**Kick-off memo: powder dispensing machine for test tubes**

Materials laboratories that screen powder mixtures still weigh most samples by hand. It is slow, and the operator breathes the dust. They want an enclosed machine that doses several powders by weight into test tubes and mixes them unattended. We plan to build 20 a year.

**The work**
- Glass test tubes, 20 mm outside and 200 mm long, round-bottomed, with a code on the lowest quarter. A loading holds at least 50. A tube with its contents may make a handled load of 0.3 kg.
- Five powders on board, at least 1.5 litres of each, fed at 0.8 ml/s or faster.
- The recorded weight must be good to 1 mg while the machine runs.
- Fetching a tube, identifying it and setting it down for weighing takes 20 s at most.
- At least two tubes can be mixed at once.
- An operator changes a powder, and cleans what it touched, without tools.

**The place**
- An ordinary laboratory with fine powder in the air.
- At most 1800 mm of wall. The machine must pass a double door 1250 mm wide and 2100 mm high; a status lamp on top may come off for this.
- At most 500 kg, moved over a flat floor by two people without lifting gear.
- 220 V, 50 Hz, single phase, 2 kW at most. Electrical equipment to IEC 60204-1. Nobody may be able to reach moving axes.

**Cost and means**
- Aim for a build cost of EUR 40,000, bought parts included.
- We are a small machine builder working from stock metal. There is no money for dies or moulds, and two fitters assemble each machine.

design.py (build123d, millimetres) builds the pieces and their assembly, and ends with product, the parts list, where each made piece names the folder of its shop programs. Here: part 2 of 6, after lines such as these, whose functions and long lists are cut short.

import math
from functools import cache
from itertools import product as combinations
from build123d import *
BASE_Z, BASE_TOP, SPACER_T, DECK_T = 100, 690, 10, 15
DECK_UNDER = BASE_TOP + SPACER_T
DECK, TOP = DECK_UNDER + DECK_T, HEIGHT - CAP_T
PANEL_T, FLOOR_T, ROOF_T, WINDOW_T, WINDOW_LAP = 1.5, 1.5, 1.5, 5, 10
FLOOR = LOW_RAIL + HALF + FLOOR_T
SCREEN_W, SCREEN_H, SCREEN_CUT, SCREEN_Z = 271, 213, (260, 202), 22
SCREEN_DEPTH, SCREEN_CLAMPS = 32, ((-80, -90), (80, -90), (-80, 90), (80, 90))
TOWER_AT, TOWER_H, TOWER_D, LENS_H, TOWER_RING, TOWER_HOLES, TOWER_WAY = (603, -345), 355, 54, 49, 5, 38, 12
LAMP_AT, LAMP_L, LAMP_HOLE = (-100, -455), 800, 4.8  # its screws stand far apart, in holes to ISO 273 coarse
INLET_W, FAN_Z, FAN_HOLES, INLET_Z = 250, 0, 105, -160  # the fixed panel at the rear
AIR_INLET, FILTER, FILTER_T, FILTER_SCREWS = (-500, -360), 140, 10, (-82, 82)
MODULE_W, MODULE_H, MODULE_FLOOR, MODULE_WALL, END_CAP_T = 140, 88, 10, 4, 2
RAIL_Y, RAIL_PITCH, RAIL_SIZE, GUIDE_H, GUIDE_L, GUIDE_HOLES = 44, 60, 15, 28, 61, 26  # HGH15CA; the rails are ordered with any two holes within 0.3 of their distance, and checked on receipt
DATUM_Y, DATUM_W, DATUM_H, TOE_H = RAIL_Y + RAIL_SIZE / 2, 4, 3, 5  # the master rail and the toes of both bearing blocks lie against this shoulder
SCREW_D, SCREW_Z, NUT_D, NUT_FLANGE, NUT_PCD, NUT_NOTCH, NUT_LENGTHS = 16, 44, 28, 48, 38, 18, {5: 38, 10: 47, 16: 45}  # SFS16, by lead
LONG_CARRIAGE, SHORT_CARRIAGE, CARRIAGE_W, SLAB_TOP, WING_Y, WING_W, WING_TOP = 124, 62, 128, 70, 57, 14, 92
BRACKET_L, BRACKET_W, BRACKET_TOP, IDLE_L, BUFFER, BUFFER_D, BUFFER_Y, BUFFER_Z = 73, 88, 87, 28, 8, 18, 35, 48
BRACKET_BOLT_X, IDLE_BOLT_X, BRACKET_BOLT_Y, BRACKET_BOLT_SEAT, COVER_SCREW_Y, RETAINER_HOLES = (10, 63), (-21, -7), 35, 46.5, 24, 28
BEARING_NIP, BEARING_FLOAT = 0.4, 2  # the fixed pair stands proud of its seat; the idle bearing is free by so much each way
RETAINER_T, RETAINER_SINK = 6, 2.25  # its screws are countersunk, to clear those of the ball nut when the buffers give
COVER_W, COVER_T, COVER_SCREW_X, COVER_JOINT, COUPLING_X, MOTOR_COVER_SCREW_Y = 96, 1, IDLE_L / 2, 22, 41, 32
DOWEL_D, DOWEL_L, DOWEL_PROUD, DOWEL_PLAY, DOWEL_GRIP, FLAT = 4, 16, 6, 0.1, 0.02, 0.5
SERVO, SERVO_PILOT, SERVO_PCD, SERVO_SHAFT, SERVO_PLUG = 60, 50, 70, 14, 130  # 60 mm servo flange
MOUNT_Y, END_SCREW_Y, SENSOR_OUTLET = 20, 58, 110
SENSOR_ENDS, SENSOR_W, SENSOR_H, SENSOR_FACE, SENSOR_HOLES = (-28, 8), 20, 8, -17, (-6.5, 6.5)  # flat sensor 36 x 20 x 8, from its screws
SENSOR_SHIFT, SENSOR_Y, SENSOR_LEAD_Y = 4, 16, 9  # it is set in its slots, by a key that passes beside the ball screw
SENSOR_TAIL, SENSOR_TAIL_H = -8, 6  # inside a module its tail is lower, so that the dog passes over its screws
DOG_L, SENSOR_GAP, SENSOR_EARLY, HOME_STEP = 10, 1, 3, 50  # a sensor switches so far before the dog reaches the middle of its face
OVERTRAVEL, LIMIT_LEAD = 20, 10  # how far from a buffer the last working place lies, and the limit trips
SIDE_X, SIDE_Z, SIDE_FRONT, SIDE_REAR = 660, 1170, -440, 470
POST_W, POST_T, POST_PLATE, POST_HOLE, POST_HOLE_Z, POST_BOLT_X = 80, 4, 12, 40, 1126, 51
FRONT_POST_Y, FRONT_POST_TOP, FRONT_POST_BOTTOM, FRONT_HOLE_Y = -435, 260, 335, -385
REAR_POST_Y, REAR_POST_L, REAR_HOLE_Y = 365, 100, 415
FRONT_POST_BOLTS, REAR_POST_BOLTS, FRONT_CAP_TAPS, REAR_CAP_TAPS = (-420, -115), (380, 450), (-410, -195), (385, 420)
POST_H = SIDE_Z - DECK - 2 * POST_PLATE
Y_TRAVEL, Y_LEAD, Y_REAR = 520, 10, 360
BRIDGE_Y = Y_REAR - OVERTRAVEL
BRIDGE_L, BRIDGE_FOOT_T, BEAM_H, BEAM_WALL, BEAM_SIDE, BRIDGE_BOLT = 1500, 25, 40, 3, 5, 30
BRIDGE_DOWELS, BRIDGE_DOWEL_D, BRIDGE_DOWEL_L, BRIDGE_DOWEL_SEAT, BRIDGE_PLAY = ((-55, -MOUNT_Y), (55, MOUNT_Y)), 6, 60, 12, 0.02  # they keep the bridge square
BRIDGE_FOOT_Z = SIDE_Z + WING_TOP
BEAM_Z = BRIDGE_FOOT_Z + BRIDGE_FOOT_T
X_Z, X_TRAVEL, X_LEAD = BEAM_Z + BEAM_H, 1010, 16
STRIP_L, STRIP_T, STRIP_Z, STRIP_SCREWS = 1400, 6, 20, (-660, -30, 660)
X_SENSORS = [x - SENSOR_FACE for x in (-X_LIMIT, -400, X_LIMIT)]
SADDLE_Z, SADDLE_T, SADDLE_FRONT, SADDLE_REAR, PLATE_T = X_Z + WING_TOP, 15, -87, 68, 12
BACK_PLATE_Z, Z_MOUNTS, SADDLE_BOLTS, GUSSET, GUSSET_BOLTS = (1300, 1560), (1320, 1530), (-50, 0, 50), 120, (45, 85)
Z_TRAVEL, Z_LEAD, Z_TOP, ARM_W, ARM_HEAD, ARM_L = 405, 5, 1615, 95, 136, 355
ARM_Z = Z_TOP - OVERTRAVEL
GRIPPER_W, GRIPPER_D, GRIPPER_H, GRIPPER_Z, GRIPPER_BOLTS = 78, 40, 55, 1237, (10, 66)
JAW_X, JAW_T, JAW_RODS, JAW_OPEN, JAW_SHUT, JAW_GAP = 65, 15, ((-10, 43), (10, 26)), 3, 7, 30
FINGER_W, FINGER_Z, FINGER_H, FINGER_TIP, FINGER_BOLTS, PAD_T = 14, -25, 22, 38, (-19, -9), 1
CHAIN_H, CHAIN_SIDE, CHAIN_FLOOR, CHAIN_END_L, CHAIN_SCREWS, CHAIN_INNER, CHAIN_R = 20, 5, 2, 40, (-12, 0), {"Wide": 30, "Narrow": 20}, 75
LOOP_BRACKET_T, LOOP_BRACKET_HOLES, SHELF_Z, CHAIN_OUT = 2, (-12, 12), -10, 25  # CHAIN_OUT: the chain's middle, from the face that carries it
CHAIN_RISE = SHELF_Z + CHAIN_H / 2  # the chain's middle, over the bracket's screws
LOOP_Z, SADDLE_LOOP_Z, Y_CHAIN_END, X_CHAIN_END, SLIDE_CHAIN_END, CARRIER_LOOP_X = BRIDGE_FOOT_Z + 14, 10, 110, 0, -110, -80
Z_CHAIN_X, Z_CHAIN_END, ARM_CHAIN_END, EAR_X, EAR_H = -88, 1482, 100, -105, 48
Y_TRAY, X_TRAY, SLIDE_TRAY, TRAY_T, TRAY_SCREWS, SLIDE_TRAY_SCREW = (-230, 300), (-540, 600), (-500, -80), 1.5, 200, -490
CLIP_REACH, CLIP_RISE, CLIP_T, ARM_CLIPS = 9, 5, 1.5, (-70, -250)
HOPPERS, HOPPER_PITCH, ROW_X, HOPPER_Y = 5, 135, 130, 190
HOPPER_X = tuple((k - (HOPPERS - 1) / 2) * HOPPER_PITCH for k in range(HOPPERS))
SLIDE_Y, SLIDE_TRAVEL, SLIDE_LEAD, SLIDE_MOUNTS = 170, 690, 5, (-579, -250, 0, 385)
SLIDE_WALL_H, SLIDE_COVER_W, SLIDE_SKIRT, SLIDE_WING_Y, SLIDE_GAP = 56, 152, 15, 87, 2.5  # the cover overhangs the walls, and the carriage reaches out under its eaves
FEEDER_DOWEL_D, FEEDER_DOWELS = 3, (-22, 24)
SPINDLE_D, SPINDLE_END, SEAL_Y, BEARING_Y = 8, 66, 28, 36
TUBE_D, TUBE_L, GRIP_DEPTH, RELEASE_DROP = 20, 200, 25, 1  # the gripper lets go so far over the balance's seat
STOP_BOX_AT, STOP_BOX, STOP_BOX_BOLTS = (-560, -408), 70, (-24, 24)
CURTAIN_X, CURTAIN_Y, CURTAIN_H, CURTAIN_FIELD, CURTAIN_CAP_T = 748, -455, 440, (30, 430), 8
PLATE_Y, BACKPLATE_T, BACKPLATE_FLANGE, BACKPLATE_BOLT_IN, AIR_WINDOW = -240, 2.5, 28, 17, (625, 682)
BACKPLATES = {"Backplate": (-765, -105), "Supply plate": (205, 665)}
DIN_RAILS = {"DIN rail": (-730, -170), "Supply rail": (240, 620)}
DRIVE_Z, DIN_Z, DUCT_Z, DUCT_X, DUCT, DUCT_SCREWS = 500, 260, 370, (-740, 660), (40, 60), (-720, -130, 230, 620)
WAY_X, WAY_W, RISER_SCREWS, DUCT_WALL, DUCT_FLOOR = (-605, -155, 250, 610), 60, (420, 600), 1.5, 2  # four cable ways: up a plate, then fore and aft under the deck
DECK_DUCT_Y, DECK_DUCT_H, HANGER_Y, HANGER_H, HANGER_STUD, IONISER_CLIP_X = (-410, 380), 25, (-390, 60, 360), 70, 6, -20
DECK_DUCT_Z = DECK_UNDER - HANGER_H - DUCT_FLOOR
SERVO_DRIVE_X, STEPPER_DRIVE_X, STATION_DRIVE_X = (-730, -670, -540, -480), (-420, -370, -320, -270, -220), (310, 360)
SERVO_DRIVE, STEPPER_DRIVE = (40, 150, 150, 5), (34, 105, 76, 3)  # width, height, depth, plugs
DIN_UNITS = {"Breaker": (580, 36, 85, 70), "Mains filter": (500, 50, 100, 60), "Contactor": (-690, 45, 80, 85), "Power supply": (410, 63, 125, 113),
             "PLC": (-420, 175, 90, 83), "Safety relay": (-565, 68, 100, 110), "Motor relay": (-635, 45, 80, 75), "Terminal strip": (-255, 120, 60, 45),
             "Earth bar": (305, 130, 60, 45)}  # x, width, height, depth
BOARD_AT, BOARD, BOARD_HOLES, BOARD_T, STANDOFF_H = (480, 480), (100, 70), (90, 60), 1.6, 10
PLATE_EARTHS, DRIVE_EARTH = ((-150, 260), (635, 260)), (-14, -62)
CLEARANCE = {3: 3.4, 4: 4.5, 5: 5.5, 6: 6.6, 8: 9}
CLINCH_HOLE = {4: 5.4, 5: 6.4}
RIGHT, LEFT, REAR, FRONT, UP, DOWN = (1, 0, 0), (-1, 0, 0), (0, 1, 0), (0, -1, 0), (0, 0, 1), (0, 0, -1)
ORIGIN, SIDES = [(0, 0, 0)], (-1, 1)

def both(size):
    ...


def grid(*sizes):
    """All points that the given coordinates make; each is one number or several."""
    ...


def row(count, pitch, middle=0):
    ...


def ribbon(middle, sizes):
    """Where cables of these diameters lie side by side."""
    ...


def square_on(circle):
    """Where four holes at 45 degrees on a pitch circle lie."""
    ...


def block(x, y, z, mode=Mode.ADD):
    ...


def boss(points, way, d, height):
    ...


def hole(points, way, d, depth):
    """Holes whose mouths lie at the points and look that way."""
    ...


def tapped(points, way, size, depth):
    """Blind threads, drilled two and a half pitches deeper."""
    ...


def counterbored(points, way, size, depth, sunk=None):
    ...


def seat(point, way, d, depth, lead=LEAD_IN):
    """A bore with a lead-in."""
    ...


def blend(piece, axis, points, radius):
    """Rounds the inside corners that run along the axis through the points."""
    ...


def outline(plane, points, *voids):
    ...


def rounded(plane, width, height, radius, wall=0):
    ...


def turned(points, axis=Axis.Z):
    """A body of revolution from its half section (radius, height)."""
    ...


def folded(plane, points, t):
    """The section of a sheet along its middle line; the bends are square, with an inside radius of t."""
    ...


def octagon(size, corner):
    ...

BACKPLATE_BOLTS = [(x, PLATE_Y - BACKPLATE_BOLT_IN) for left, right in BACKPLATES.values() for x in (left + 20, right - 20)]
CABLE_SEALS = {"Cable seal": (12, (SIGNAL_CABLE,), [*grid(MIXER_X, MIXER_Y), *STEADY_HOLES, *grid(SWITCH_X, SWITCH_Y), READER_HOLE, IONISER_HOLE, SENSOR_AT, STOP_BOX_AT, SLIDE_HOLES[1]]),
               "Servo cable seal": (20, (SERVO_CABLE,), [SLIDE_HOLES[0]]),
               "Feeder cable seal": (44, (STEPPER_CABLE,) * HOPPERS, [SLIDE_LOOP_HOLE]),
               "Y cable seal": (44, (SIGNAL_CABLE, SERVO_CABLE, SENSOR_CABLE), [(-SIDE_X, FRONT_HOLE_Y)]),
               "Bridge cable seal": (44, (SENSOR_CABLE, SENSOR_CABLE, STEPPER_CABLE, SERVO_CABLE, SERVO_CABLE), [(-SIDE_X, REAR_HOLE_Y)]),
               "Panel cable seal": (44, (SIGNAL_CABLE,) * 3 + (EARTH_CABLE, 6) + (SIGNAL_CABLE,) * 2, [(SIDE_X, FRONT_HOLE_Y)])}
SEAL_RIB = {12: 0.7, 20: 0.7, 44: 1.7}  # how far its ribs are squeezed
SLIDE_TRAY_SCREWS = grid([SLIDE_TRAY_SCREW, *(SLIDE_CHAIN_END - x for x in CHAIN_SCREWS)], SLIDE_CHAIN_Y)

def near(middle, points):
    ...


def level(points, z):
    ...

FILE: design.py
def make_screen_case():
    with BuildPart() as piece:
        extrude(rounded(Plane.XY, SCREEN_W, SCREEN_H, 4), 6)
        extrude(rounded(Plane.XY, SCREEN_CUT[0] - 1, SCREEN_CUT[1] - 1, 3), -SCREEN_DEPTH)
        block(both(130), both(78), (4, 6), Mode.SUBTRACT)
        hole(level(SCREEN_CLAMPS, -SCREEN_DEPTH), DOWN, 4, 10)
    return piece.part


def make_screen_clamp():
    """Lies on the screen's back, and reaches forward to the panel."""
    with BuildPart() as piece:
        extrude(outline(Plane.YZ, [(-6, 0), (12, 0), (12, SCREEN_DEPTH - PANEL_T), (17, SCREEN_DEPTH - PANEL_T), (17, -3), (-6, -3)]), 8, both=True)
        hole(ORIGIN, UP, CLEARANCE[4], 3)
    return piece.part


def make_screen_surround():
    with BuildPart() as piece:
        block(both(130), both(78), (4, 6))
        block(both(111), both(63), (4, 6), Mode.SUBTRACT)
    return piece.part


def make_screen_glass():
    with BuildPart() as piece:
        block(both(111), both(63), (4, 5.5))
    return piece.part


def push_button():
    with BuildPart() as piece:
        turned([(0, -40), (11, -40), (11, 0), (14.5, 0), (14.5, 6), (13, 8), (11.5, 8), (11.5, 7), (11, 7), (11, 10), (9, 11.5), (0, 12)])
    return piece.part


def make_ring_nut():
    with BuildPart() as piece:
        extrude(outline(Plane.XY, octagon(28, 8)), -6)
        hole(ORIGIN, UP, 22, 6)
    return piece.part


def make_stop_collar():
    with BuildPart() as piece:
        turned([(0, -40), (11, -40), (11, 0), (31, 0), (31, 2), (15, 3), (15, 16), (6, 16), (6, 4), (0, 4)])
    return piece.part


def make_stop_mushroom():
    with BuildPart() as piece:
        turned([(0, 4), (6, 4), (6, 20), (19, 22), (20, 24), (20, 31), (17, 35), (9, 37.5), (0, 38)])
    return piece.part


def make_stop_box():
    with BuildPart() as piece:
        extrude(rounded(Plane.XY, STOP_BOX, STOP_BOX, 5), STOP_BOX)
        hole([(0, 0, STOP_BOX)], UP, 22, 42)
        hole(ORIGIN, DOWN, 12, STOP_BOX)
        hole(grid(STOP_BOX_BOLTS, 0, 0), DOWN, 4, 12)
    return piece.part


LENS_Z = TOWER_H - 3 * (LENS_H + TOWER_RING)


def make_tower_foot():
    with BuildPart() as piece:
        turned([(9, 0), (36, 0), (36, 5), (17, 5), (12, 30), (9, 30)])
        hole(grid(both(TOWER_HOLES / 2), both(TOWER_HOLES / 2), 0), DOWN, CLEARANCE[4], 5)
    return piece.part


def make_tower_pole():
    with BuildPart() as piece:
        turned([(7.5, 0), (9, 0), (9, LENS_Z - 40), (7.5, LENS_Z - 40)])
    return piece.part


def make_tower_socket():
    with BuildPart() as piece:
        turned([(9, -52), (13, -52), (14, -44), (TOWER_D / 2, -42), (TOWER_D / 2, 0), (0, 0), (0, -40), (9, -40)])
    return piece.part


def tower_lens():
    with BuildPart() as piece:
        boss(ORIGIN, UP, TOWER_D - 2, LENS_H)
    return piece.part


def make_tower_ring():
    with BuildPart() as piece:
        boss(ORIGIN, UP, TOWER_D, TOWER_RING)
        chamfer(piece.edges().group_by(Axis.Z)[-1], 1)
    return piece.part


def make_chamber_lamp():
    with BuildPart() as piece:
        extrude(outline(Plane.YZ, [(-15, 0), (-15, -14), (-8, -24), (8, -24), (15, -14), (15, 0)]), LAMP_L / 2, both=True)
        hole(grid(both(LAMP_L / 2 - 50), 0, 0), UP, 4, 10)
    return piece.part


def make_curtain_bar():
    with BuildPart() as piece:
        extrude(rounded(Plane.XY, 30, 30, 4), CURTAIN_H - CURTAIN_CAP_T)
        block((12, 15), both(10), CURTAIN_FIELD, Mode.SUBTRACT)
        for y in both(14):  # grooves of its profile
            block(both(3), (y - 1, y + 1), (0, CURTAIN_H), Mode.SUBTRACT)
        hole(ORIGIN, DOWN, 6, 14)
    return piece.part


def make_curtain_cap():
    with BuildPart() as piece:
        extrude(rounded(Plane.XY.offset(CURTAIN_H), 30, 30, 4), -CURTAIN_CAP_T)
        boss([(0, 0, CURTAIN_H)], UP, 12, 12)
    return piece.part


def make_curtain_window():
    with BuildPart() as piece:
        block((12, 15), both(10), CURTAIN_FIELD)
    return piece.part


# ---- Electrics in the base; z = 0 is the backplate's face, y is up

def ear_holes(size):
    return both(size[1] / 2 + 6)


DRIVE_SCREWS = [(x, DRIVE_Z + y) for xs, size in ((SERVO_DRIVE_X, SERVO_DRIVE), (STEPPER_DRIVE_X + STATION_DRIVE_X, STEPPER_DRIVE)) for x, y in grid(xs, ear_holes(size))]
BOARD_POINTS = grid(both(BOARD_HOLES[0] / 2), both(BOARD_HOLES[1] / 2))


def rail_screws(name):
    start, end = DIN_RAILS[name]
    return row(3, (end - start) / 2 - 10, (start + end) / 2)


def backplate(name):
    """Stands on the floor, and is screwed to it and to the deck; the deck ducts and the drives' warm air pass to the rear through its windows."""
    (left, right), t = BACKPLATES[name], BACKPLATE_T
    low, high = FLOOR + t / 2, DECK_UNDER - t / 2

    def on_it(points):
        return [(x, y, 0) for x, y in points if left < x < right]

    bolts, ways = [x for x, *_ in on_it(BACKPLATE_BOLTS)], [x for x in WAY_X if left < x < right]
    with BuildPart() as piece:
        extrude(folded(Plane.YZ.offset(left), [(low, BACKPLATE_FLANGE), (low, -t / 2), (high, -t / 2), (high, BACKPLATE_FLANGE)], t), right - left, dir=RIGHT)
        extrude(rounded(Plane((sum(ways) / 2, sum(AIR_WINDOW) / 2, 0)), ways[1] - ways[0] - 2 * WAY_W, AIR_WINDOW[1] - AIR_WINDOW[0], 10), -t, mode=Mode.SUBTRACT)
        for x in ways:
            extrude(rounded(Plane((x, DECK_DUCT_Z + DECK_DUCT_H / 2 + 1, 0)), WAY_W + 6, DECK_DUCT_H + 2, 2), -t, mode=Mode.SUBTRACT)
        hole(grid(bolts, FLOOR, BACKPLATE_BOLT_IN), FRONT, CLEARANCE[5], t)
        hole(grid(bolts, DECK_UNDER, BACKPLATE_BOLT_IN), REAR, CLINCH_HOLE[5], t)
        hole(on_it(DRIVE_SCREWS + grid([x for rail in DIN_RAILS for x in rail_screws(rail)], DIN_Z) + grid(DUCT_SCREWS, DUCT_Z) + grid(WAY_X, RISER_SCREWS)), UP, 4, t)
        hole(on_it(PLATE_EARTHS), UP, 4, t)  # clinch stud M4
        if standoffs := on_it(near(BOARD_AT, BOARD_POINTS)):
            hole(standoffs, UP, 4.2, t)  # clinch standoffs M3
    return piece.part


def make_backplate():
    return backplate("Backplate")


def make_supply_plate():
    return backplate("Supply plate")


def plug_row(size):
    return row(size[3], size[1] / (size[3] + 0.2))


def drive(size):
    w, h, d, _ = size
    with BuildPart() as piece:
        block(both(w / 2), both(h / 2), (0, d))
        block(both(w / 2), both(h / 2 + 12), (0, 2))
        hole(grid(0, ear_holes(size), 2), UP, CLEARANCE[4], 2)
        for y in plug_row(size):  # keyed plugs
            block(both(8), (y - 11, y + 11), (d, d + 10))
        for z in row(5, d / 8, d / 2):  # cooling fins
            block((w / 2 - 6, w / 2), both(h / 2), (z - 2, z + 2), Mode.SUBTRACT)
    return piece.part


def make_servo_drive():
    with BuildPart() as piece:
        add(drive(SERVO_DRIVE))
        hole([(*DRIVE_EARTH, SERVO_DRIVE[2])], UP, 4, 12)  # earth screw, in the heat sink
    return piece.part


def din_rail(name):
    start, end = DIN_RAILS[name]
    with BuildPart() as piece:  # top-hat rail 35 x 7.5, EN 60715
        side = [(13.5, 0), (13.5, 6.5), (17.5, 6.5), (17.5, 7.5), (12.5, 7.5), (12.5, 1)]
        extrude(outline(Plane.YZ.offset(start), side + [(-y, z) for y, z in side[::-1]]), end - start, dir=RIGHT)
        hole(grid(rail_screws(name), 0, 1), UP, CLEARANCE[4], 1)
    return piece.part


def duct(x, y, height):  # its slots and lid are not drawn
    """A channel that is open toward +z, and runs along its longer side."""
    block(x, y, (0, height))
    if x[1] - x[0] > y[1] - y[0]:
        y = (y[0] + DUCT_WALL, y[1] - DUCT_WALL)
    else:
        x = (x[0] + DUCT_WALL, x[1] - DUCT_WALL)
    block(x, y, (DUCT_FLOOR, height), Mode.SUBTRACT)


WAY_INSIDE = WAY_W - 2 * DUCT_WALL


def make_wiring_duct():
    w, deep = DUCT
    with BuildPart() as piece:
        duct(DUCT_X, both(w / 2), deep)
        for x in WAY_X:
            block(row(2, WAY_INSIDE, x), (0, w / 2), (DUCT_FLOOR, deep), Mode.SUBTRACT)
        hole(grid(DUCT_SCREWS, 0, 0), DOWN, CLEARANCE[4], DUCT_FLOOR)
    return piece.part


def make_riser_duct():
    with BuildPart() as piece:
        duct(both(WAY_W / 2), (DUCT_Z + DUCT[0] / 2, DECK_DUCT_Z), DUCT[1])
        hole(grid(0, RISER_SCREWS, 0), DOWN, CLEARANCE[4], DUCT_FLOOR)
    return piece.part


def make_deck_duct():
    """Lies open side up; its floor is cut out over the riser."""
    with BuildPart() as piece:
        duct(both(WAY_W / 2), DECK_DUCT_Y, DECK_DUCT_H)
        block(both(WAY_INSIDE / 2), (PLATE_Y - DUCT[1], PLATE_Y - DUCT_FLOOR), (0, DUCT_FLOOR), Mode.SUBTRACT)
        hole(grid(0, HANGER_Y, 0), DOWN, CLEARANCE[4], DUCT_FLOOR)
    return piece.part


def make_duct_hanger():
    with BuildPart() as piece:
        with BuildSketch():
            RegularPolygon(3.5, 6, major_radius=False)
        extrude(amount=-HANGER_H)
        boss(ORIGIN, UP, 4, HANGER_STUD)
        hole([(0, 0, -HANGER_H)], DOWN, 4, 10)
    return piece.part


def terminal_row(name):
    return row(DIN_UNITS[name][1] // 13, 11.5)


def din_unit(name):
    _, w, h, d = DIN_UNITS[name]
    with BuildPart() as piece:
        block(both(w / 2), both(h / 2), (4, d - 15))
        block(both(w / 2), both(22), (d - 15, d))
        extrude(outline(Plane.YZ, [(-17.1, 4), (17.1, 4), (17.1, 6.5), (17.5, 6.5), (17.5, 7.5), (-17.5, 7.5), (-17.5, 6.5), (-17.1, 6.5)]), w / 2, both=True, mode=Mode.SUBTRACT)
        for y in both(19.5):  # the rail's catches spring
            block(both(w / 2), (y - 0.5, y + 0.5), (4, 22), Mode.SUBTRACT)
        hole(grid(terminal_row(name), both(h / 4 + 11), d - 15), UP, 8, 5)
    return piece.part


def make_fuse_board():
    with BuildPart() as piece:
        extrude(rounded(Plane.XY, *BOARD, 2), BOARD_T)
        hole(level(BOARD_POINTS, 0), DOWN, 3.2, BOARD_T)
    return piece.part


def make_isolator():
    with BuildPart() as piece:
        extrude(rounded(Plane.XY, 64, 64, 5), 12)
        block(both(6), both(26), (12, 32))
        boss(ORIGIN, DOWN, 22, 60)
    return piece.part


def make_fan():
    with BuildPart() as piece:
        extrude(rounded(Plane.XY, 120, 120, 6), 25)
        hole(ORIGIN, DOWN, 114, 25)
        hole(grid(both(FAN_HOLES / 2), both(FAN_HOLES / 2), 0), DOWN, 4, 25)
        boss([(0, 0, 2)], UP, 44, 23)
        block(both(58), both(3), (22, 25))
        with Locations((0, 0, 12)), PolarLocations(37, 7):
            Box(36, 22, 1.5, rotation=(35, 0, 0))
    return piece.part


def make_filter_frame():
    with BuildPart() as piece:
        extrude(rounded(Plane.XY, FILTER + 40, FILTER + 10, 6), 3)
        extrude(rounded(Plane.XY, FILTER + 6, FILTER + 6, 6), FILTER_T + 2)
        add(make_filter_mat(), mode=Mode.SUBTRACT)
        with Locations(*grid(row(3, 42), row(3, 42), FILTER_T)):
            Box(38, 38, 5, mode=Mode.SUBTRACT)
        hole(grid(FILTER_SCREWS, 0, 0), DOWN, CLEARANCE[4], 3)
    return piece.part


def make_filter_mat():
    with BuildPart() as piece:
        extrude(rounded(Plane.XY, FILTER, FILTER, 3), FILTER_T)
    return piece.part


def make_cable_gland():
    with BuildPart() as piece:
        turned([(5, -8), (8, -8), (8, 0), (10.5, 0), (10.5, 20), (7.5, 25), (5, 25)])
    return piece.part


def make_earth_lug():
    with BuildPart() as piece:
        boss(ORIGIN, UP, 9, 1)
        block((0, 16), both(2.5), (0, 1))
        boss([(9, 0, 2.5)], RIGHT, 4.6, 7)
        hole(ORIGIN, DOWN, 4.3, 1)
    return piece.part


def grommet(d, t, grips=None):
    """grips: the diameter on which its membrane seals."""
    r = d / 2
    with BuildPart() as piece:
        turned([(r - 3, 2), (r + 2, 2), (r + 3, 0), (r, 0), (r, -t), (r + 0.7, -t), (r - 1, -t - 2), (r - 3, -t - 2)])
        if grips:
            boss(ORIGIN, DOWN, d - 4, 1)
            hole(ORIGIN, UP, grips, 1)
    return piece.part


def cable_seal(name):
    """Plugs a hole in the deck, from below; the cables lie side by side along y."""
    d, sizes, _ = CABLE_SEALS[name]
    r = d / 2
    ribs = [point for z in (4, 10) for point in ((r, z), (r + SEAL_RIB[d], z), (r + SEAL_RIB[d], z + 1), (r, z + 3))]
    with BuildPart() as piece:
        turned([(0, -2), (r + 2, -2), (r + 2, 0), (r, 0), *ribs, (r, DECK_T - 0.5), (r - 0.5, DECK_T), (0, DECK_T)])
        for y, size in zip(ribbon(0, sizes), sizes):
            hole([(0, y, DECK_T)], UP, size, DECK_T + 2)
    return piece.part


def chain_end(kind):
    """The end bracket of a drag chain: the links leave toward +x, and the cables are tied to the comb at its tail."""
    inner, half = CHAIN_INNER[kind] / 2, CHAIN_END_L / 2
    with BuildPart() as piece:
        with BuildSketch(Plane.XZ.shift_origin((0, 0, CHAIN_H / 2))):
            SlotOverall(CHAIN_END_L, CHAIN_H)
        extrude(amount=inner + CHAIN_SIDE, both=True)
        block(both(half), both(inner), (0, CHAIN_H), Mode.SUBTRACT)
        block((-half, half - CHAIN_H / 2), both(inner), (0, CHAIN_FLOOR))
        block((5, half - CHAIN_H / 2), both(inner), (CHAIN_H - CHAIN_FLOOR, CHAIN_H))
        for y in row(round(inner / 4), 8):
            block((-half - 10, -half), (y - 2, y + 2), (0, CHAIN_FLOOR))
        hole(grid(CHAIN_SCREWS, 0, CHAIN_FLOOR), UP, CLEARANCE[4], CHAIN_FLOOR)
    return piece.part


def make_cable_clip():
    """The cable runs along y."""
    with BuildPart() as piece:
        block((-5, CLIP_REACH), both(5), (0, CLIP_T))
        boss([(CLIP_REACH, -5, CLIP_RISE)], REAR, 8.4, 10)
        hole([(CLIP_REACH, 5, CLIP_RISE)], REAR, 5, 10)
        hole(ORIGIN, DOWN, CLEARANCE[4], CLIP_T)
    return piece.part


# ---- Standard parts

def screw(kind, d, length):
    with BuildPart() as piece:
        shank = [(0, -length), (d / 2, -length)]
        if kind == "ISO4762":
            r = {3: 5.5, 4: 7, 5: 8.5, 6: 10, 8: 13}[d] / 2
            head = [(d / 2, 0), (r, 0), (r, d), (0, d)]
        elif kind == "ISO7380":
            r = {3: 5.7, 4: 7.6, 5: 9.5, 6: 10.5, 8: 14}[d] / 2
            head = [(d / 2, 0), (r, 0), (0.9 * r, 0.22 * d), (0.45 * r, 0.55 * d), (0, 0.55 * d)]
        elif kind == "ISO10642":
            head = [(d / 2, -0.62 * d), (1.12 * d, 0), (0, 0)]
        else:
            head = [(d / 2, 0), (0, 0)]
        turned(shank + head)
        with BuildSketch(Plane.XY.offset(head[-1][1])):
            RegularPolygon(0.4 * d if kind == "ISO4762" else 0.3 * d, 6, major_radius=False)
        extrude(amount=-0.4 * d, mode=Mode.SUBTRACT)
    return piece.part


def nut(d, flats, height):
    with BuildPart() as piece:
        with BuildSketch():
            RegularPolygon(flats / 2, 6, major_radius=False)
            Circle(d / 2, mode=Mode.SUBTRACT)
        extrude(amount=height)
    return piece.part


def make_knurled_nut():
    with BuildPart() as piece:
        turned([(2.5, 0), (5, 0), (5, 6.5), (10, 6.5), (10, 11.5), (2.5, 11.5)])
    return piece.part


def ring(bore, outside, height):
    with BuildPart() as piece:
        boss(ORIGIN, UP, outside, height)
        if bore:
            hole(ORIGIN, DOWN, bore, height)
    return piece.part


def stud(d, length):
    with BuildPart() as piece:
        boss(ORIGIN, DOWN, d, length)
    return piece.part


def clinch_nut(d, body):
    shank = CLINCH_HOLE[d] / 2
    with BuildPart() as piece:
        turned([(d / 2, -0.9), (shank, -0.9), (shank, 0), (body / 2, 0), (body / 2, 2), (d / 2, 2)])
    return piece.part


# ---- Linear modules

class Module:
    """The sizes of one linear module. before, after: how far its base runs past the idle block and the bracket's face."""

    def __init__(self, travel, lead, carriage, before, after, mounts):
        self.travel, self.lead, self.carriage, self.mounts = travel, lead, carriage, mounts
        self.run = travel + carriage + 2 * BUFFER
        self.start, self.end = -self.run - IDLE_L - before, after
        self.rail = self.run - 4
        self.rail_holes = row(int((self.rail - 14) // RAIL_PITCH) + 1, RAIL_PITCH, -self.run / 2)
        limit = carriage / 2 + BUFFER + LIMIT_LEAD - SENSOR_EARLY - DOG_L / 2
        self.sensors = [x - SENSOR_FACE for x in (limit - self.run, -limit - HOME_STEP, -limit)]
        self.sensor_screws = grid(self.sensors, [SENSOR_Y + y for y in SENSOR_HOLES])


CARRIAGE_END = LONG_CARRIAGE / 2 + BUFFER
Y_BRACKET = Y_REAR - Y_TRAVEL - CARRIAGE_END
X_BRACKET = -X_TRAVEL / 2 - CARRIAGE_END
Z_BRACKET = Z_TOP + SHORT_CARRIAGE / 2 + BUFFER
SLIDE_BRACKET = -SLIDE_TRAVEL / 2 - CARRIAGE_END
BRIDGE_BOLTS = [side * SIDE_X + x for side in SIDES for x in both(BRIDGE_BOLT)]
DRIVEN_DOWELS, GUIDED_DOWELS = (near((x, 0), BRIDGE_DOWELS) for x in both(SIDE_X))
BEAM_TAPS = both(220)

X_OVERHANG = BRIDGE_L / 2 - END_CAP_T + X_BRACKET
Y_MODULE = Module(Y_TRAVEL, Y_LEAD, LONG_CARRIAGE, SIDE_REAR - END_CAP_T - Y_REAR - CARRIAGE_END - IDLE_L, Y_BRACKET - SIDE_FRONT - END_CAP_T, [Y_BRACKET - y for y in FRONT_CAP_TAPS + REAR_CAP_TAPS])
X_MODULE = Module(X_TRAVEL, X_LEAD, LONG_CARRIAGE, X_OVERHANG - IDLE_L, X_OVERHANG, [X_BRACKET - x for x in (*BRIDGE_BOLTS, *BEAM_TAPS)])
Z_MODULE = Module(Z_TRAVEL, Z_LEAD, SHORT_CARRIAGE, 0, BRACKET_L, [z - Z_BRACKET for z in Z_MOUNTS])
SLIDE_MODULE = Module(SLIDE_TRAVEL, SLIDE_LEAD, LONG_CARRIAGE, 0, X_OVERHANG, [SLIDE_BRACKET - x for x in SLIDE_MOUNTS])
INNER_Y = MODULE_W / 2 - MODULE_WALL
DATUM = [(DATUM_Y + DATUM_W, MODULE_FLOOR), (DATUM_Y + DATUM_W, MODULE_FLOOR + DATUM_H), (DATUM_Y, MODULE_FLOOR + DATUM_H), (DATUM_Y, MODULE_FLOOR)]
CHANNEL = [(-MODULE_W / 2, 0), (MODULE_W / 2, 0), (MODULE_W / 2, MODULE_H), (INNER_Y, MODULE_H), (INNER_Y, MODULE_FLOOR), *DATUM, (-INNER_Y, MODULE_FLOOR), (-INNER_Y, MODULE_H), (-MODULE_W / 2, MODULE_H)]
Y_TRAY_SCREWS = [sum(Y_TRAY) / 2 + y for y in both(TRAY_SCREWS)]
X_TRAY_SCREWS = [sum(X_TRAY) / 2 + x for x in both(2 * TRAY_SCREWS)]


def idle_bolts(*faces):
    return grid([face + x for face in faces for x in IDLE_BOLT_X], both(BRACKET_BOLT_Y))


def module_base(m, sensors=True, outlets=True, bracket=True):
    """The underside, the floor and the datum shoulder are milled."""
    extrude(outline(Plane.YZ.offset(m.start), CHANNEL), m.end - m.start, dir=RIGHT)
    hole(grid(m.rail_holes, both(RAIL_Y), 0), DOWN, 4, MODULE_FLOOR)
    hole(level(idle_bolts(-m.run) + (grid(BRACKET_BOLT_X, both(BRACKET_BOLT_Y)) if bracket else idle_bolts(IDLE_L)), 0), DOWN, 6, MODULE_FLOOR)
    counterbored(grid(m.mounts, both(MOUNT_Y), MODULE_FLOOR), UP, 6, MODULE_FLOOR)
    tapped(grid(m.start, both(END_SCREW_Y), MODULE_FLOOR / 2), LEFT, 4, 8)
    if m.end > BRACKET_L:
        tapped(grid(m.end, both(END_SCREW_Y), MODULE_FLOOR / 2), RIGHT, 4, 8)
    if sensors:
        hole(level(m.sensor_screws, 0), DOWN, 3, MODULE_FLOOR)
    if outlets:
        hole([(SERVO_PLUG, -MODULE_W / 2, SCREW_Z)], FRONT, 16, MODULE_WALL)
        hole([(SENSOR_OUTLET, -MODULE_W / 2, MODULE_FLOOR + 5)], FRONT, 7, MODULE_WALL)


def make_y_base():
    with BuildPart() as piece:
        module_base(Y_MODULE)
        hole(grid([Y_BRACKET - y for y in Y_TRAY_SCREWS], -MODULE_W / 2, STRIP_Z), FRONT, 4, MODULE_WALL)
    return piece.part


def make_guide_base():
    with BuildPart() as piece:
        module_base(Y_MODULE, sensors=False, outlets=False, bracket=False)
    return piece.part


def make_x_base():
    """The dowels at the bridge's driven end locate it; the far pair has room, so that base and beam need not match over their length."""
    with BuildPart() as piece:
        module_base(X_MODULE, sensors=False)
        for x, y in DRIVEN_DOWELS:
            seat((X_BRACKET - x, -y, 0), DOWN, BRIDGE_DOWEL_D + BRIDGE_PLAY, MODULE_FLOOR)
        hole([(X_BRACKET - x, -y, 0) for x, y in GUIDED_DOWELS], DOWN, CLEARANCE[6], MODULE_FLOOR)
        hole(grid([X_BRACKET - x for x in STRIP_SCREWS], MODULE_W / 2, STRIP_Z), REAR, 4, MODULE_WALL)
    return piece.part


def make_z_base():
    with BuildPart() as piece:
        module_base(Z_MODULE, outlets=False)
    return piece.part


def make_slide_base():
    with BuildPart() as piece:
        module_base(SLIDE_MODULE)
        block((SLIDE_MODULE.start, SLIDE_MODULE.end), both(MODULE_W / 2), (SLIDE_WALL_H, MODULE_H), Mode.SUBTRACT)
    return piece.part


def cover_screws(m):
    return grid((-m.run - IDLE_L / 2, COVER_SCREW_X), both(COVER_SCREW_Y), MODULE_H)


MOTOR_COVER_SCREWS = grid(COUPLING_X, both(MOTOR_COVER_SCREW_Y), MODULE_H)


def module_cover(start, end, screws, width=COVER_W, skirt=11):
    edge, top = (width - COVER_T) / 2, MODULE_H - COVER_T / 2
    with BuildPart() as piece:
        section = folded(Plane.YZ.offset(start + 0.5), [(-edge, MODULE_H - skirt), (-edge, top), (edge, top), (edge, MODULE_H - skirt)], COVER_T)
        extrude(section, end - start - 1, dir=RIGHT)
        hole(screws, UP, CLEARANCE[4], COVER_T)
    return piece.part


def make_y_cover():
    return module_cover(Y_MODULE.start, Y_MODULE.end, cover_screws(Y_MODULE))


def make_x_cover():
    return module_cover(X_MODULE.start, COVER_JOINT, cover_screws(X_MODULE))


def make_z_cover():
    return module_cover(Z_MODULE.start, Z_MODULE.end, cover_screws(Z_MODULE))


def make_slide_cover():
    return module_cover(SLIDE_MODULE.start, COVER_JOINT, cover_screws(SLIDE_MODULE), SLIDE_COVER_W, SLIDE_SKIRT)


def make_motor_cover():
    """Lifts off over the coupling and motor of X; the covers of Y and Z draw out lengthwise."""
    return module_cover(COVER_JOINT, X_OVERHANG, MOTOR_COVER_SCREWS)


def make_slide_motor_cover():
    return module_cover(COVER_JOINT, X_OVERHANG, MOTOR_COVER_SCREWS, SLIDE_COVER_W, SLIDE_SKIRT)


def make_end_cap():
    with BuildPart() as piece:
        extrude(rounded(Plane((0, MODULE_H / 2, 0)), MODULE_W, MODULE_H, 1), END_CAP_T)
        hole(grid(both(END_SCREW_Y), MODULE_FLOOR / 2, 0), DOWN, CLEARANCE[4], END_CAP_T)
    return piece.part


def guide_places(length):
    return row(round(length / SHORT_CARRIAGE), SHORT_CARRIAGE)


def guide_screws(length, z):
    return grid([x + dx for x in guide_places(length) for dx in both(GUIDE_HOLES / 2)], [y + dy for y in both(RAIL_Y) for dy in both(GUIDE_HOLES / 2)], z)


def wing_taps(length):
    return both(length / 2 - 7)


SLAB_UNDER, GUIDE_SCREW_SEAT = MODULE_FLOOR + GUIDE_H, 63.5
NUT_SCREWS = grid(square_on(NUT_PCD), [SCREW_Z + z for z in square_on(NUT_PCD)])


def carriage(length, wing=WING_Y):
    """A slab on the guide blocks, with a belly for the ball nut, a dog for the sensors, and two wings that rise past the cover."""
    ends, face = both(length / 2), length / 2 - NUT_NOTCH
    with BuildPart() as piece:
        block(ends, both(CARRIAGE_W / 2), (SLAB_UNDER, SLAB_TOP))
        block(ends, both(wing + WING_W / 2), (SLIDE_WALL_H + SLIDE_GAP, WING_TOP))
        block(ends, both(wing - WING_W / 2), (SLAB_TOP, WING_TOP), Mode.SUBTRACT)
        block((ends[0], face), both(25), (25, SLAB_UNDER))
        block(both(DOG_L / 2), both(25), (MODULE_FLOOR + SENSOR_H + SENSOR_GAP, SLAB_UNDER))
        block((face, ends[1]), both(25), (0, SLAB_TOP), Mode.SUBTRACT)
        seat((face, 0, SCREW_Z), RIGHT, NUT_D + 0.2, length)
        tapped([(face, y, z) for y, z in NUT_SCREWS], RIGHT, 5, 11)
        counterbored(guide_screws(length, WING_TOP), UP, 4, WING_TOP - SLAB_UNDER, WING_TOP - GUIDE_SCREW_SEAT)
        tapped(grid(wing_taps(length), both(wing), WING_TOP), UP, 6, 13)
        hole(grid(0, both(wing), WING_TOP), UP, DOWEL_D - 0.2, DOWEL_L - DOWEL_PROUD + 2)
        for y in both(wing):
            seat((0, y, WING_TOP), UP, DOWEL_D - DOWEL_GRIP, DOWEL_L - DOWEL_PROUD)
    return piece.part


def carriage_holes(length, t, crosswise=False, wing=WING_Y, play=DOWEL_PLAY):
    """In a plate that a carriage carries: four sunk screws and two dowels."""
    order = -1 if crosswise else 1
    counterbored([(*p[::order], t) for p in grid(wing_taps(length), both(wing))], UP, 6, t)
    hole([(*p[::order], t) for p in grid(0, both(wing))], UP, DOWEL_D + play, t)


def make_long_carriage():
    return carriage(LONG_CARRIAGE)


def make_short_carriage():
    return carriage(SHORT_CARRIAGE)


def make_slide_carriage():
    return carriage(LONG_CARRIAGE, SLIDE_WING_Y)


SERVO_SCREWS = grid(square_on(SERVO_PCD), [SCREW_Z + z for z in square_on(SERVO_PCD)])
RETAINER_SCREWS = grid(both(RETAINER_HOLES / 2), [SCREW_Z + z for z in both(RETAINER_HOLES / 2)])


def make_motor_bracket():
    with BuildPart() as piece:
        block((0, BRACKET_L), both(BRACKET_W / 2), (MODULE_FLOOR, BRACKET_TOP))
        block((0, BRACKET_L), (0, DATUM_Y), (MODULE_FLOOR, MODULE_FLOOR + TOE_H))
        extrude(rounded(Plane((COUPLING_X, 0, BRACKET_TOP)), 42, 40, 9), 26 - BRACKET_TOP, mode=Mode.SUBTRACT)  # room for the coupling
        block((0, BRACKET_L), both(12), (MODULE_FLOOR, MODULE_FLOOR + 5), Mode.SUBTRACT)  # way for the sensor cable
        seat((0, 0, SCREW_Z), LEFT, 28, 16 - BEARING_NIP)  # two bearings 7001, H7
        hole([(0, 0, SCREW_Z)], LEFT, 24, 21)
        seat((BRACKET_L, 0, SCREW_Z), RIGHT, SERVO_PILOT + 0.1, 4)
        hole([(BRACKET_L, 0, SCREW_Z)], RIGHT, 32, 16)
        tapped([(0, y, z) for y, z in RETAINER_SCREWS], LEFT, 4, 9)
        tapped([(BRACKET_L, y, z) for y, z in SERVO_SCREWS], RIGHT, 5, 10)
        counterbored(grid(BRACKET_BOLT_X, both(BRACKET_BOLT_Y), BRACKET_TOP), UP, 6, BRACKET_TOP - MODULE_FLOOR, BRACKET_TOP - BRACKET_BOLT_SEAT)
        tapped(grid(COVER_SCREW_X, both(COVER_SCREW_Y), BRACKET_TOP) + grid(COUPLING_X, both(MOTOR_COVER_SCREW_Y), BRACKET_TOP), UP, 4, 8)
    return piece.part


def make_idle_block():
    with BuildPart() as piece:
        block((-IDLE_L, 0), both(BRACKET_W / 2), (MODULE_FLOOR, BRACKET_TOP))
        block((-IDLE_L, 0), (0, DATUM_Y), (MODULE_FLOOR, MODULE_FLOOR + TOE_H))
        blend(piece, Axis.X, [(0, BRACKET_W / 2, MODULE_FLOOR + TOE_H)], 6.5)
        seat((0, 0, SCREW_Z), RIGHT, 26, 8 + 2 * BEARING_FLOAT)  # floating bearing 6000, H7
        hole([(0, 0, SCREW_Z)], RIGHT, 20, IDLE_L)
        counterbored(level(idle_bolts(0), BRACKET_TOP), UP, 6, BRACKET_TOP - MODULE_FLOOR, BRACKET_TOP - BRACKET_BOLT_SEAT)
        tapped(grid(-IDLE_L / 2, both(COVER_SCREW_Y), BRACKET_TOP), UP, 4, 8)
    return piece.part


def make_bearing_retainer():
    """Bears on the outer rings alone; its screws, ISO 10642, are tightened crosswise to 1.3 N m."""
    with BuildPart() as piece:
        extrude(rounded(Plane.XY, 40, 40, 4), RETAINER_T)
        hole(ORIGIN, DOWN, 23, RETAINER_T)
        for point in grid(both(RETAINER_HOLES / 2), both(RETAINER_HOLES / 2), RETAINER_T):
            seat(point, UP, CLEARANCE[4], RETAINER_T, RETAINER_SINK)
    return piece.part


def rail_section(play):
    r = RAIL_SIZE / 2 + play
    side = [(r, 0), (r, 4 + play), (r - 2, 6 + play), (r - 2, 9 - play), (r, 11 - play), (r, RAIL_SIZE + play)]
    return side + [(-y, z) for y, z in side[::-1]]


def guide_rail(m):
    with BuildPart() as piece:
        extrude(outline(Plane.YZ.offset(-m.run / 2), rail_section(0)), m.rail / 2, both=True)
        counterbored(grid(m.rail_holes, 0, RAIL_SIZE), UP, 4, RAIL_SIZE, 5.3)
    return piece.part


def make_guide_block():
    with BuildPart() as piece:
        block(both(20), both(17), (4.3, GUIDE_H))
        block(both(GUIDE_L / 2), both(16.5), (4.3, GUIDE_H - 1))  # end caps with wipers
        extrude(outline(Plane.YZ, rail_section(0.04)), GUIDE_L, both=True, mode=Mode.SUBTRACT)
        hole(grid(both(GUIDE_HOLES / 2), both(GUIDE_HOLES / 2), GUIDE_H), UP, 4, 5)
    return piece.part


def ball_screw(m):
    r, end = SCREW_D / 2, -m.run
    with BuildPart() as piece:
        turned([(0, end - 11), (4.5, end - 11), (5, end - 10.5), (5, end - BEARING_FLOAT), (7, end - BEARING_FLOAT), (7, end), (r, end), (r, -BEARING_NIP), (6, -BEARING_NIP), (6, 26), (5, 26), (5, 41.5), (4.5, 42), (0, 42)], Axis.X)
        block((29, 42), both(5), (5 - FLAT, 5), Mode.SUBTRACT)
    return piece.part


def ball_nut(m):
    with BuildPart() as piece:
        boss(ORIGIN, RIGHT, NUT_FLANGE, 10)
        block((0, 10), both(NUT_FLANGE), both(20), Mode.INTERSECT)
        boss(ORIGIN, LEFT, NUT_D, NUT_LENGTHS[m.lead] - 10)
        hole([(10, 0, 0)], RIGHT, SCREW_D + 0.1, NUT_LENGTHS[m.lead])
        hole(grid(10, square_on(NUT_PCD), square_on(NUT_PCD)) + grid(10, both(NUT_PCD / 2), 0), RIGHT, CLEARANCE[5], 10)
    return piece.part


def make_locknut():
    with BuildPart() as piece:
        boss(ORIGIN, UP, 16.5, 4)
        with BuildSketch(Plane.XY.offset(4)):
            RegularPolygon(9.5, 6, major_radius=False)
        extrude(amount=5)
        hole(ORIGIN, DOWN, 12, 9)
    return piece.part


SERVO_COUPLING, AUGER_COUPLING = (30, 30, 10, SERVO_SHAFT), (20, 24, SPINDLE_D, SPINDLE_D)  # outside, length, bores


def hub_screws(d, length):
    return grid(d / 2, 0, (5, length - 5))


def coupling(d, length, first, second):
    r, m = d / 2, length / 2
    with BuildPart() as piece:
        turned([(first / 2, 0), (r, 0), (r, m - 3), (r - 2, m - 3), (r - 2, m + 3), (r, m + 3), (r, length), (second / 2, length), (second / 2, m), (first / 2 - 0.5, m), (first / 2 - 0.5, m - 0.5), (first / 2, m - 0.5)])
        hole(hub_screws(d, length), RIGHT, 4, r)
    return piece.part


def servo(length):
    """Servo motor behind its flange at x = 0, with its plug toward -y."""
    plug = SERVO_PLUG - BRACKET_L
    with BuildPart() as piece:
        extrude(outline(Plane.YZ, octagon(SERVO, 2)), 7, dir=RIGHT)
        extrude(outline(Plane.YZ.offset(7), octagon(SERVO, 17.5)), length - 7, dir=RIGHT)
        boss(ORIGIN, LEFT, SERVO_PILOT, 3)
        block((plug - 12, plug + 12), (-42, -SERVO / 2), both(10))
        hole([(-3, 0, 0)], LEFT, SERVO_SHAFT + 0.1, 13)
        hole([(10, 0, 0)], LEFT, 31, 40)
        hole(grid(0, square_on(SERVO_PCD), square_on(SERVO_PCD)), LEFT, CLEARANCE[5], 7)
    return piece.part


def servo_rotor():
    with BuildPart() as piece:
        turned([(0, -30), (6.5, -30), (SERVO_SHAFT / 2, -29.5), (SERVO_SHAFT / 2, 10.1), (15, 10.1), (15, 49.9), (0, 49.9)], Axis.X)
        block((-30, -8), both(5), (SERVO_SHAFT / 2 - FLAT, SERVO_SHAFT), Mode.SUBTRACT)
    return piece.part


def make_limit_sensor():
    with BuildPart() as piece:
        block(SENSOR_ENDS, both(SENSOR_W / 2), (0, SENSOR_H))
        with BuildSketch():
            with Locations(*grid(0, SENSOR_HOLES)):
                SlotCenterToCenter(2 * SENSOR_SHIFT, 3.2)
        extrude(amount=SENSOR_H, mode=Mode.SUBTRACT)
    return piece.part


def make_inner_limit_sensor():
    """Its range is short: it sees the dog, and not the carriage's belly, the ball nut or the guide blocks."""
    with BuildPart() as piece:
        add(make_limit_sensor())
        block((SENSOR_TAIL, SENSOR_ENDS[1]), both(SENSOR_W / 2), (SENSOR_TAIL_H, SENSOR_H), Mode.SUBTRACT)
    return piece.part


# ---- Gantry

def post_foot(start, length, bolts, way):
    with BuildPart() as piece:
        extrude(rounded(Plane((0, start + length / 2, 0)), 2 * POST_BOLT_X + 22, length + 16, 4), POST_PLATE)
        hole(grid(both(POST_BOLT_X), bolts, 0), DOWN, CLEARANCE[8], POST_PLATE)
        hole([(0, way, 0)], DOWN, 44, POST_PLATE)
    return piece.part


def post_head(start, length, taps):
    with BuildPart() as piece:
        extrude(rounded(Plane((0, start + length / 2, 0)), POST_W, length, 2), POST_PLATE)
        hole(grid(both(MOUNT_Y), taps, 0), DOWN, 6, POST_PLATE)
    return piece.part


def make_front_post_foot():
    return post_foot(FRONT_POST_Y, FRONT_POST_BOTTOM, FRONT_POST_BOLTS, FRONT_HOLE_Y)


def make_rear_post_foot():
    return post_foot(REAR_POST_Y, REAR_POST_L, REAR_POST_BOLTS, REAR_HOLE_Y)


def make_front_post_head():
    return post_head(FRONT_POST_Y, FRONT_POST_TOP, FRONT_CAP_TAPS)


def make_rear_post_head():
    return post_head(REAR_POST_Y, REAR_POST_L, REAR_CAP_TAPS)


POST_SLOPE = math.atan2(FRONT_POST_BOTTOM - FRONT_POST_TOP, POST_H)


def make_front_post_side():
    with BuildPart() as piece:
        extrude(outline(Plane.XY, [(0, 0), (FRONT_POST_BOTTOM, 0), (FRONT_POST_TOP, POST_H), (0, POST_H)]), POST_T)
        hole([(FRONT_HOLE_Y - FRONT_POST_Y, POST_HOLE_Z - DECK - POST_PLATE, 0)], DOWN, POST_HOLE, POST_T)
    return piece.part


def post_wall(length):
    with BuildPart() as piece:
        block(both(POST_W / 2 - POST_T), (0, length), (0, POST_T))
    return piece.part


def make_front_post_face():
    return post_wall(POST_H)


def make_front_post_back():
    return post_wall(math.floor(POST_H / math.cos(POST_SLOPE) - 1))


def make_rear_post():
    with BuildPart() as piece:
        extrude(rounded(Plane.XY, POST_W, REAR_POST_L, POST_T + 1, POST_T), POST_H)
        hole([(POST_W / 2, REAR_HOLE_Y - REAR_POST_Y - REAR_POST_L / 2, POST_HOLE_Z - DECK - POST_PLATE)], RIGHT, POST_HOLE, POST_W)
    return piece.part


def make_bridge_foot():
    with BuildPart() as piece:
        block(both(MODULE_W / 2), both(LONG_CARRIAGE / 2 + 4), (0, BRIDGE_FOOT_T))
        carriage_holes(LONG_CARRIAGE, BRIDGE_FOOT_T, crosswise=True, play=BRIDGE_PLAY)
        hole(level(BRIDGE_DOWELS, BRIDGE_FOOT_T), UP, BRIDGE_DOWEL_D - 0.2, BRIDGE_DOWEL_SEAT + 2)
        for point in level(BRIDGE_DOWELS, BRIDGE_FOOT_T):
            seat(point, UP, BRIDGE_DOWEL_D - DOWEL_GRIP, BRIDGE_DOWEL_SEAT)
        hole(grid(both(BRIDGE_BOLT), both(MOUNT_Y), 0), DOWN, 6, BRIDGE_FOOT_T)
        tapped(grid(-MODULE_W / 2, LOOP_BRACKET_HOLES, LOOP_Z - BRIDGE_FOOT_Z), LEFT, 4, 8)
    return piece.part


BEAM_SECTION = [(-MODULE_W / 2, 0), (MODULE_W / 2, 0), (MODULE_W / 2, BEAM_H), (-MODULE_W / 2, BEAM_H)]
BEAM_VOIDS = [[(a, BEAM_WALL), (b, BEAM_WALL), (b, BEAM_H - BEAM_WALL), (a, BEAM_H - BEAM_WALL)]
              for a, b in ((BEAM_SIDE - MODULE_W / 2, -MOUNT_Y - 5), (5 - MOUNT_Y, MOUNT_Y - 5), (MOUNT_Y + 5, MODULE_W / 2 - BEAM_SIDE))]


def make_bridge_beam():
    with BuildPart() as piece:
        extrude(outline(Plane.YZ, BEAM_SECTION, *BEAM_VOIDS), BRIDGE_L / 2, both=True)
        hole(grid(BRIDGE_BOLTS, both(MOUNT_Y), BEAM_H), UP, CLEARANCE[6], BEAM_H)
        for point in level(DRIVEN_DOWELS + GUIDED_DOWELS, 0):
            seat(point, DOWN, BRIDGE_DOWEL_D + BRIDGE_PLAY, BEAM_H)
        tapped(grid(BEAM_TAPS, both(MOUNT_Y), BEAM_H), UP, 6, 14)
        hole(grid(X_TRAY_SCREWS, MODULE_W / 2, BEAM_H / 2), REAR, 4, BEAM_SIDE)
    return piece.part


def make_sensor_strip():
    with BuildPart() as piece:
        block(both(STRIP_L / 2), both(12.5), (0, STRIP_T))
        hole(grid(STRIP_SCREWS, 0, 0), DOWN, CLEARANCE[4], STRIP_T)
        hole(grid(X_SENSORS, SENSOR_HOLES, 0), DOWN, 3, STRIP_T)
    return piece.part


Y_CHAIN_Z, X_CHAIN_Z = LOOP_Z + CHAIN_RISE, SADDLE_Z + SADDLE_LOOP_Z + CHAIN_RISE  # the upper runs
Y_CHAIN_X, X_CHAIN_Y = -SIDE_X - MODULE_W / 2 - CHAIN_OUT, BRIDGE_Y + SADDLE_REAR + CHAIN_OUT
Y_TRAY_DROP, X_TRAY_DROP = (screws - run + 2 * CHAIN_R + CHAIN_H / 2 for screws, run in ((SIDE_Z + STRIP_Z, Y_CHAIN_Z), (BEAM_Z + BEAM_H / 2, X_CHAIN_Z)))
X_TRAY_MIDDLE = X_CHAIN_Y - BRIDGE_Y - MODULE_W / 2


def cable_tray(ends, screws, drop, width, anchors):
    """A trough along x that hangs on a wall at y = 0; its floor lies drop under the screws."""
    t = TRAY_T
    with BuildPart() as piece:
        section = folded(Plane.YZ.offset(ends[0]), [(t / 2, 8), (t / 2, -drop - t / 2), (width, -drop - t / 2), (width, CHAIN_H - drop)], t)
        extrude(section, ends[1] - ends[0], dir=RIGHT)
        hole(grid(screws, 0, 0), FRONT, CLEARANCE[4], t)
        hole(level(anchors, -drop), UP, CLEARANCE[4], t)
    return piece.part


def make_y_tray():
    return cable_tray(Y_TRAY, Y_TRAY_SCREWS, Y_TRAY_DROP, 49, grid([Y_CHAIN_END - x for x in CHAIN_SCREWS], CHAIN_OUT))


def make_x_tray():
    return cable_tray(X_TRAY, X_TRAY_SCREWS, X_TRAY_DROP, 41, grid([X_CHAIN_END + x for x in CHAIN_SCREWS], X_TRAY_MIDDLE))


def make_slide_tray():
    t, edge = TRAY_T, CHAIN_INNER["Wide"] / 2 + CHAIN_SIDE + 4
    with BuildPart() as piece:
        section = folded(Plane.YZ.offset(SLIDE_TRAY[0]), [(-edge, CHAIN_H), (-edge, t / 2), (edge, t / 2), (edge, CHAIN_H)], t)
        extrude(section, SLIDE_TRAY[1] - SLIDE_TRAY[0], dir=RIGHT)
        hole([(x, 0, 0) for x, _ in SLIDE_TRAY_SCREWS], DOWN, CLEARANCE[4], t)
    return piece.part


SHELF_SCREWS = [x - sum(CHAIN_SCREWS) / 2 for x in CHAIN_SCREWS]


def make_loop_bracket():
    """Lies on y = 0; its shelf carries the moving end of a drag chain, which may leave either way along x."""
    t = LOOP_BRACKET_T
    with BuildPart() as piece:
        extrude(folded(Plane.YZ, [(t / 2, 6), (t / 2, SHELF_Z - t / 2), (CHAIN_OUT + 20, SHELF_Z - t / 2)], t), CHAIN_END_L / 2, both=True)
        hole(grid(LOOP_BRACKET_HOLES, 0, 0), FRONT, CLEARANCE[4], t)
        hole(grid(SHELF_SCREWS, CHAIN_OUT, SHELF_Z), UP, CLEARANCE[4], t)
    return piece.part


def make_saddle():
    with BuildPart() as piece:
        block(both(MODULE_W / 2), (SADDLE_FRONT, SADDLE_REAR), (0, SADDLE_T))
        carriage_holes(LONG_CARRIAGE, SADDLE_T)
        counterbored(grid(0, [SADDLE_FRONT + y for y in GUSSET_BOLTS], 0), DOWN, 6, SADDLE_T)
        tapped(grid(SADDLE_BOLTS, SADDLE_FRONT, SADDLE_T / 2), FRONT, 6, 16)
        tapped(grid(LOOP_BRACKET_HOLES, SADDLE_REAR, SADDLE_LOOP_Z), REAR, 4, 8)
    return piece.part


BACK_PLATE_BOLTS = grid(SADDLE_BOLTS, SADDLE_Z + SADDLE_T / 2) + grid(0, [SADDLE_Z + SADDLE_T + z for z in GUSSET_BOLTS])


def make_back_plate():
    ear = row(2, EAR_H, Z_CHAIN_END)
    with BuildPart() as piece:
        block(both(MODULE_W / 2), BACK_PLATE_Z, (-PLATE_T, 0))
        block((EAR_X, 0), ear, (-PLATE_T, 0))  # for the drag chain
        blend(piece, Axis.Z, grid(-MODULE_W / 2, ear, 0), 6)
        hole(grid(Z_CHAIN_X, [Z_CHAIN_END + z for z in CHAIN_SCREWS], 0), UP, 4, PLATE_T)
        counterbored(level(BACK_PLATE_BOLTS, 0), UP, 6, PLATE_T)
        hole(grid(both(MOUNT_Y), Z_MOUNTS, 0), UP, 6, PLATE_T)
    return piece.part


def make_gusset():
    with BuildPart() as piece:
        extrude(outline(Plane.XY, [(0, 0), (GUSSET, 0), (GUSSET, 15), (15, GUSSET), (0, GUSSET)]), PLATE_T / 2, both=True)
        tapped(grid(GUSSET_BOLTS, 0, 0), FRONT, 6, 16)
        tapped(grid(0, GUSSET_BOLTS, 0), LEFT, 6, 16)
    return piece.part


GRIPPER_BOLT_X = both(12)


def make_arm():
    head, w, h = ARM_HEAD / 2, ARM_W / 2, SHORT_CARRIAGE / 2 + 3
    low, high = row(2, EAR_H, ARM_CHAIN_END)
    ear = [(-w, high), (EAR_X, high), (EAR_X, low)]  # for the drag chain
    with BuildPart() as piece:
        extrude(outline(Plane.XY, [(-w, -ARM_L), (w, -ARM_L), (w, -h), (head, -h), (head, h), (-w, h), *ear, (-head, h), (-head, -h), (-w, -h)]), PLATE_T)
        blend(piece, Axis.Z, [*grid(both(w), -h, 0), (-w, h, 0), (-head, h, 0)], 9)
        carriage_holes(SHORT_CARRIAGE, PLATE_T, crosswise=True)
        hole(grid(GRIPPER_BOLT_X, [GRIPPER_Z + z - ARM_Z for z in GRIPPER_BOLTS], 0), DOWN, 4, PLATE_T)
        hole(grid(Z_CHAIN_X, [ARM_CHAIN_END + z for z in CHAIN_SCREWS], 0), DOWN, 4, PLATE_T)
        tapped(grid(-w, ARM_CLIPS, PLATE_T / 2), LEFT, 4, 8)
    return piece.part


def make_gripper_body():
    with BuildPart() as piece:
        block(both(GRIPPER_W / 2), both(GRIPPER_D / 2), (0, GRIPPER_H))
        block(both(GRIPPER_W / 2 - 6), (-14, GRIPPER_D / 2), (GRIPPER_H, GRIPPER_H + 22))  # motor
        for side in SIDES:
            hole([(side * GRIPPER_W / 2, side * y, z) for y, z in JAW_RODS], (side, 0, 0), 10.1, GRIPPER_W - 6)
        hole([(0, 0, GRIPPER_H)], UP, 11, 18)
        counterbored(grid(GRIPPER_BOLT_X, -GRIPPER_D / 2, GRIPPER_BOLTS), FRONT, 4, GRIPPER_D, 10)
    return piece.part


def make_gripper_pinion():  # its teeth are not drawn
    return ring(0, 9.9, 17.8)


def make_gripper_jaw():
    with BuildPart() as piece:
        block((JAW_X, JAW_X + JAW_T), both(GRIPPER_D / 2), (FINGER_Z, GRIPPER_H - 4))
        boss([(JAW_X, y, z) for y, z in JAW_RODS], LEFT, 10, JAW_X + GRIPPER_W / 2 - 6 - JAW_SHUT)
        counterbored(grid(JAW_X + JAW_T, 0, FINGER_BOLTS), RIGHT, 4, JAW_T, 5)
    return piece.part


PAD_CENTRE = JAW_GAP / 2 - TUBE_D / 2


def make_finger():
    with BuildPart() as piece:
        block((JAW_GAP / 2 - 3, JAW_X), both(FINGER_W / 2), (FINGER_Z, FINGER_Z + FINGER_H))
        block((JAW_GAP / 2 - 3, JAW_GAP / 2 + 5), both(FINGER_W / 2), (FINGER_Z - FINGER_TIP, FINGER_Z))
        fillet(piece.edges().filter_by(Axis.Y).sort_by_distance((JAW_GAP / 2 + 5, 0, FINGER_Z))[0], 4.5)
        hole([(PAD_CENTRE, 0, FINGER_Z - FINGER_TIP)], DOWN, TUBE_D + 2 * PAD_T, FINGER_TIP)
        tapped(grid(JAW_X, 0, FINGER_BOLTS), RIGHT, 4, 11)
    return piece.part


PAD_ANGLE, PAD_H = 72, FINGER_TIP - 4


def make_finger_pad():
    with BuildPart() as piece:
        revolve(outline(Plane.XZ, [(TUBE_D / 2, 0), (TUBE_D / 2 + PAD_T, 0), (TUBE_D / 2 + PAD_T, PAD_H), (TUBE_D / 2, PAD_H)]), Axis.Z, PAD_ANGLE)
    return piece.part


# ---- Hopper row. A feeder's origin is on its auger's axis, under the hopper; it feeds toward -y

CARRIER_DOWELS = grid(HOPPER_X, [HOPPER_Y - SLIDE_Y + y for y in FEEDER_DOWELS])
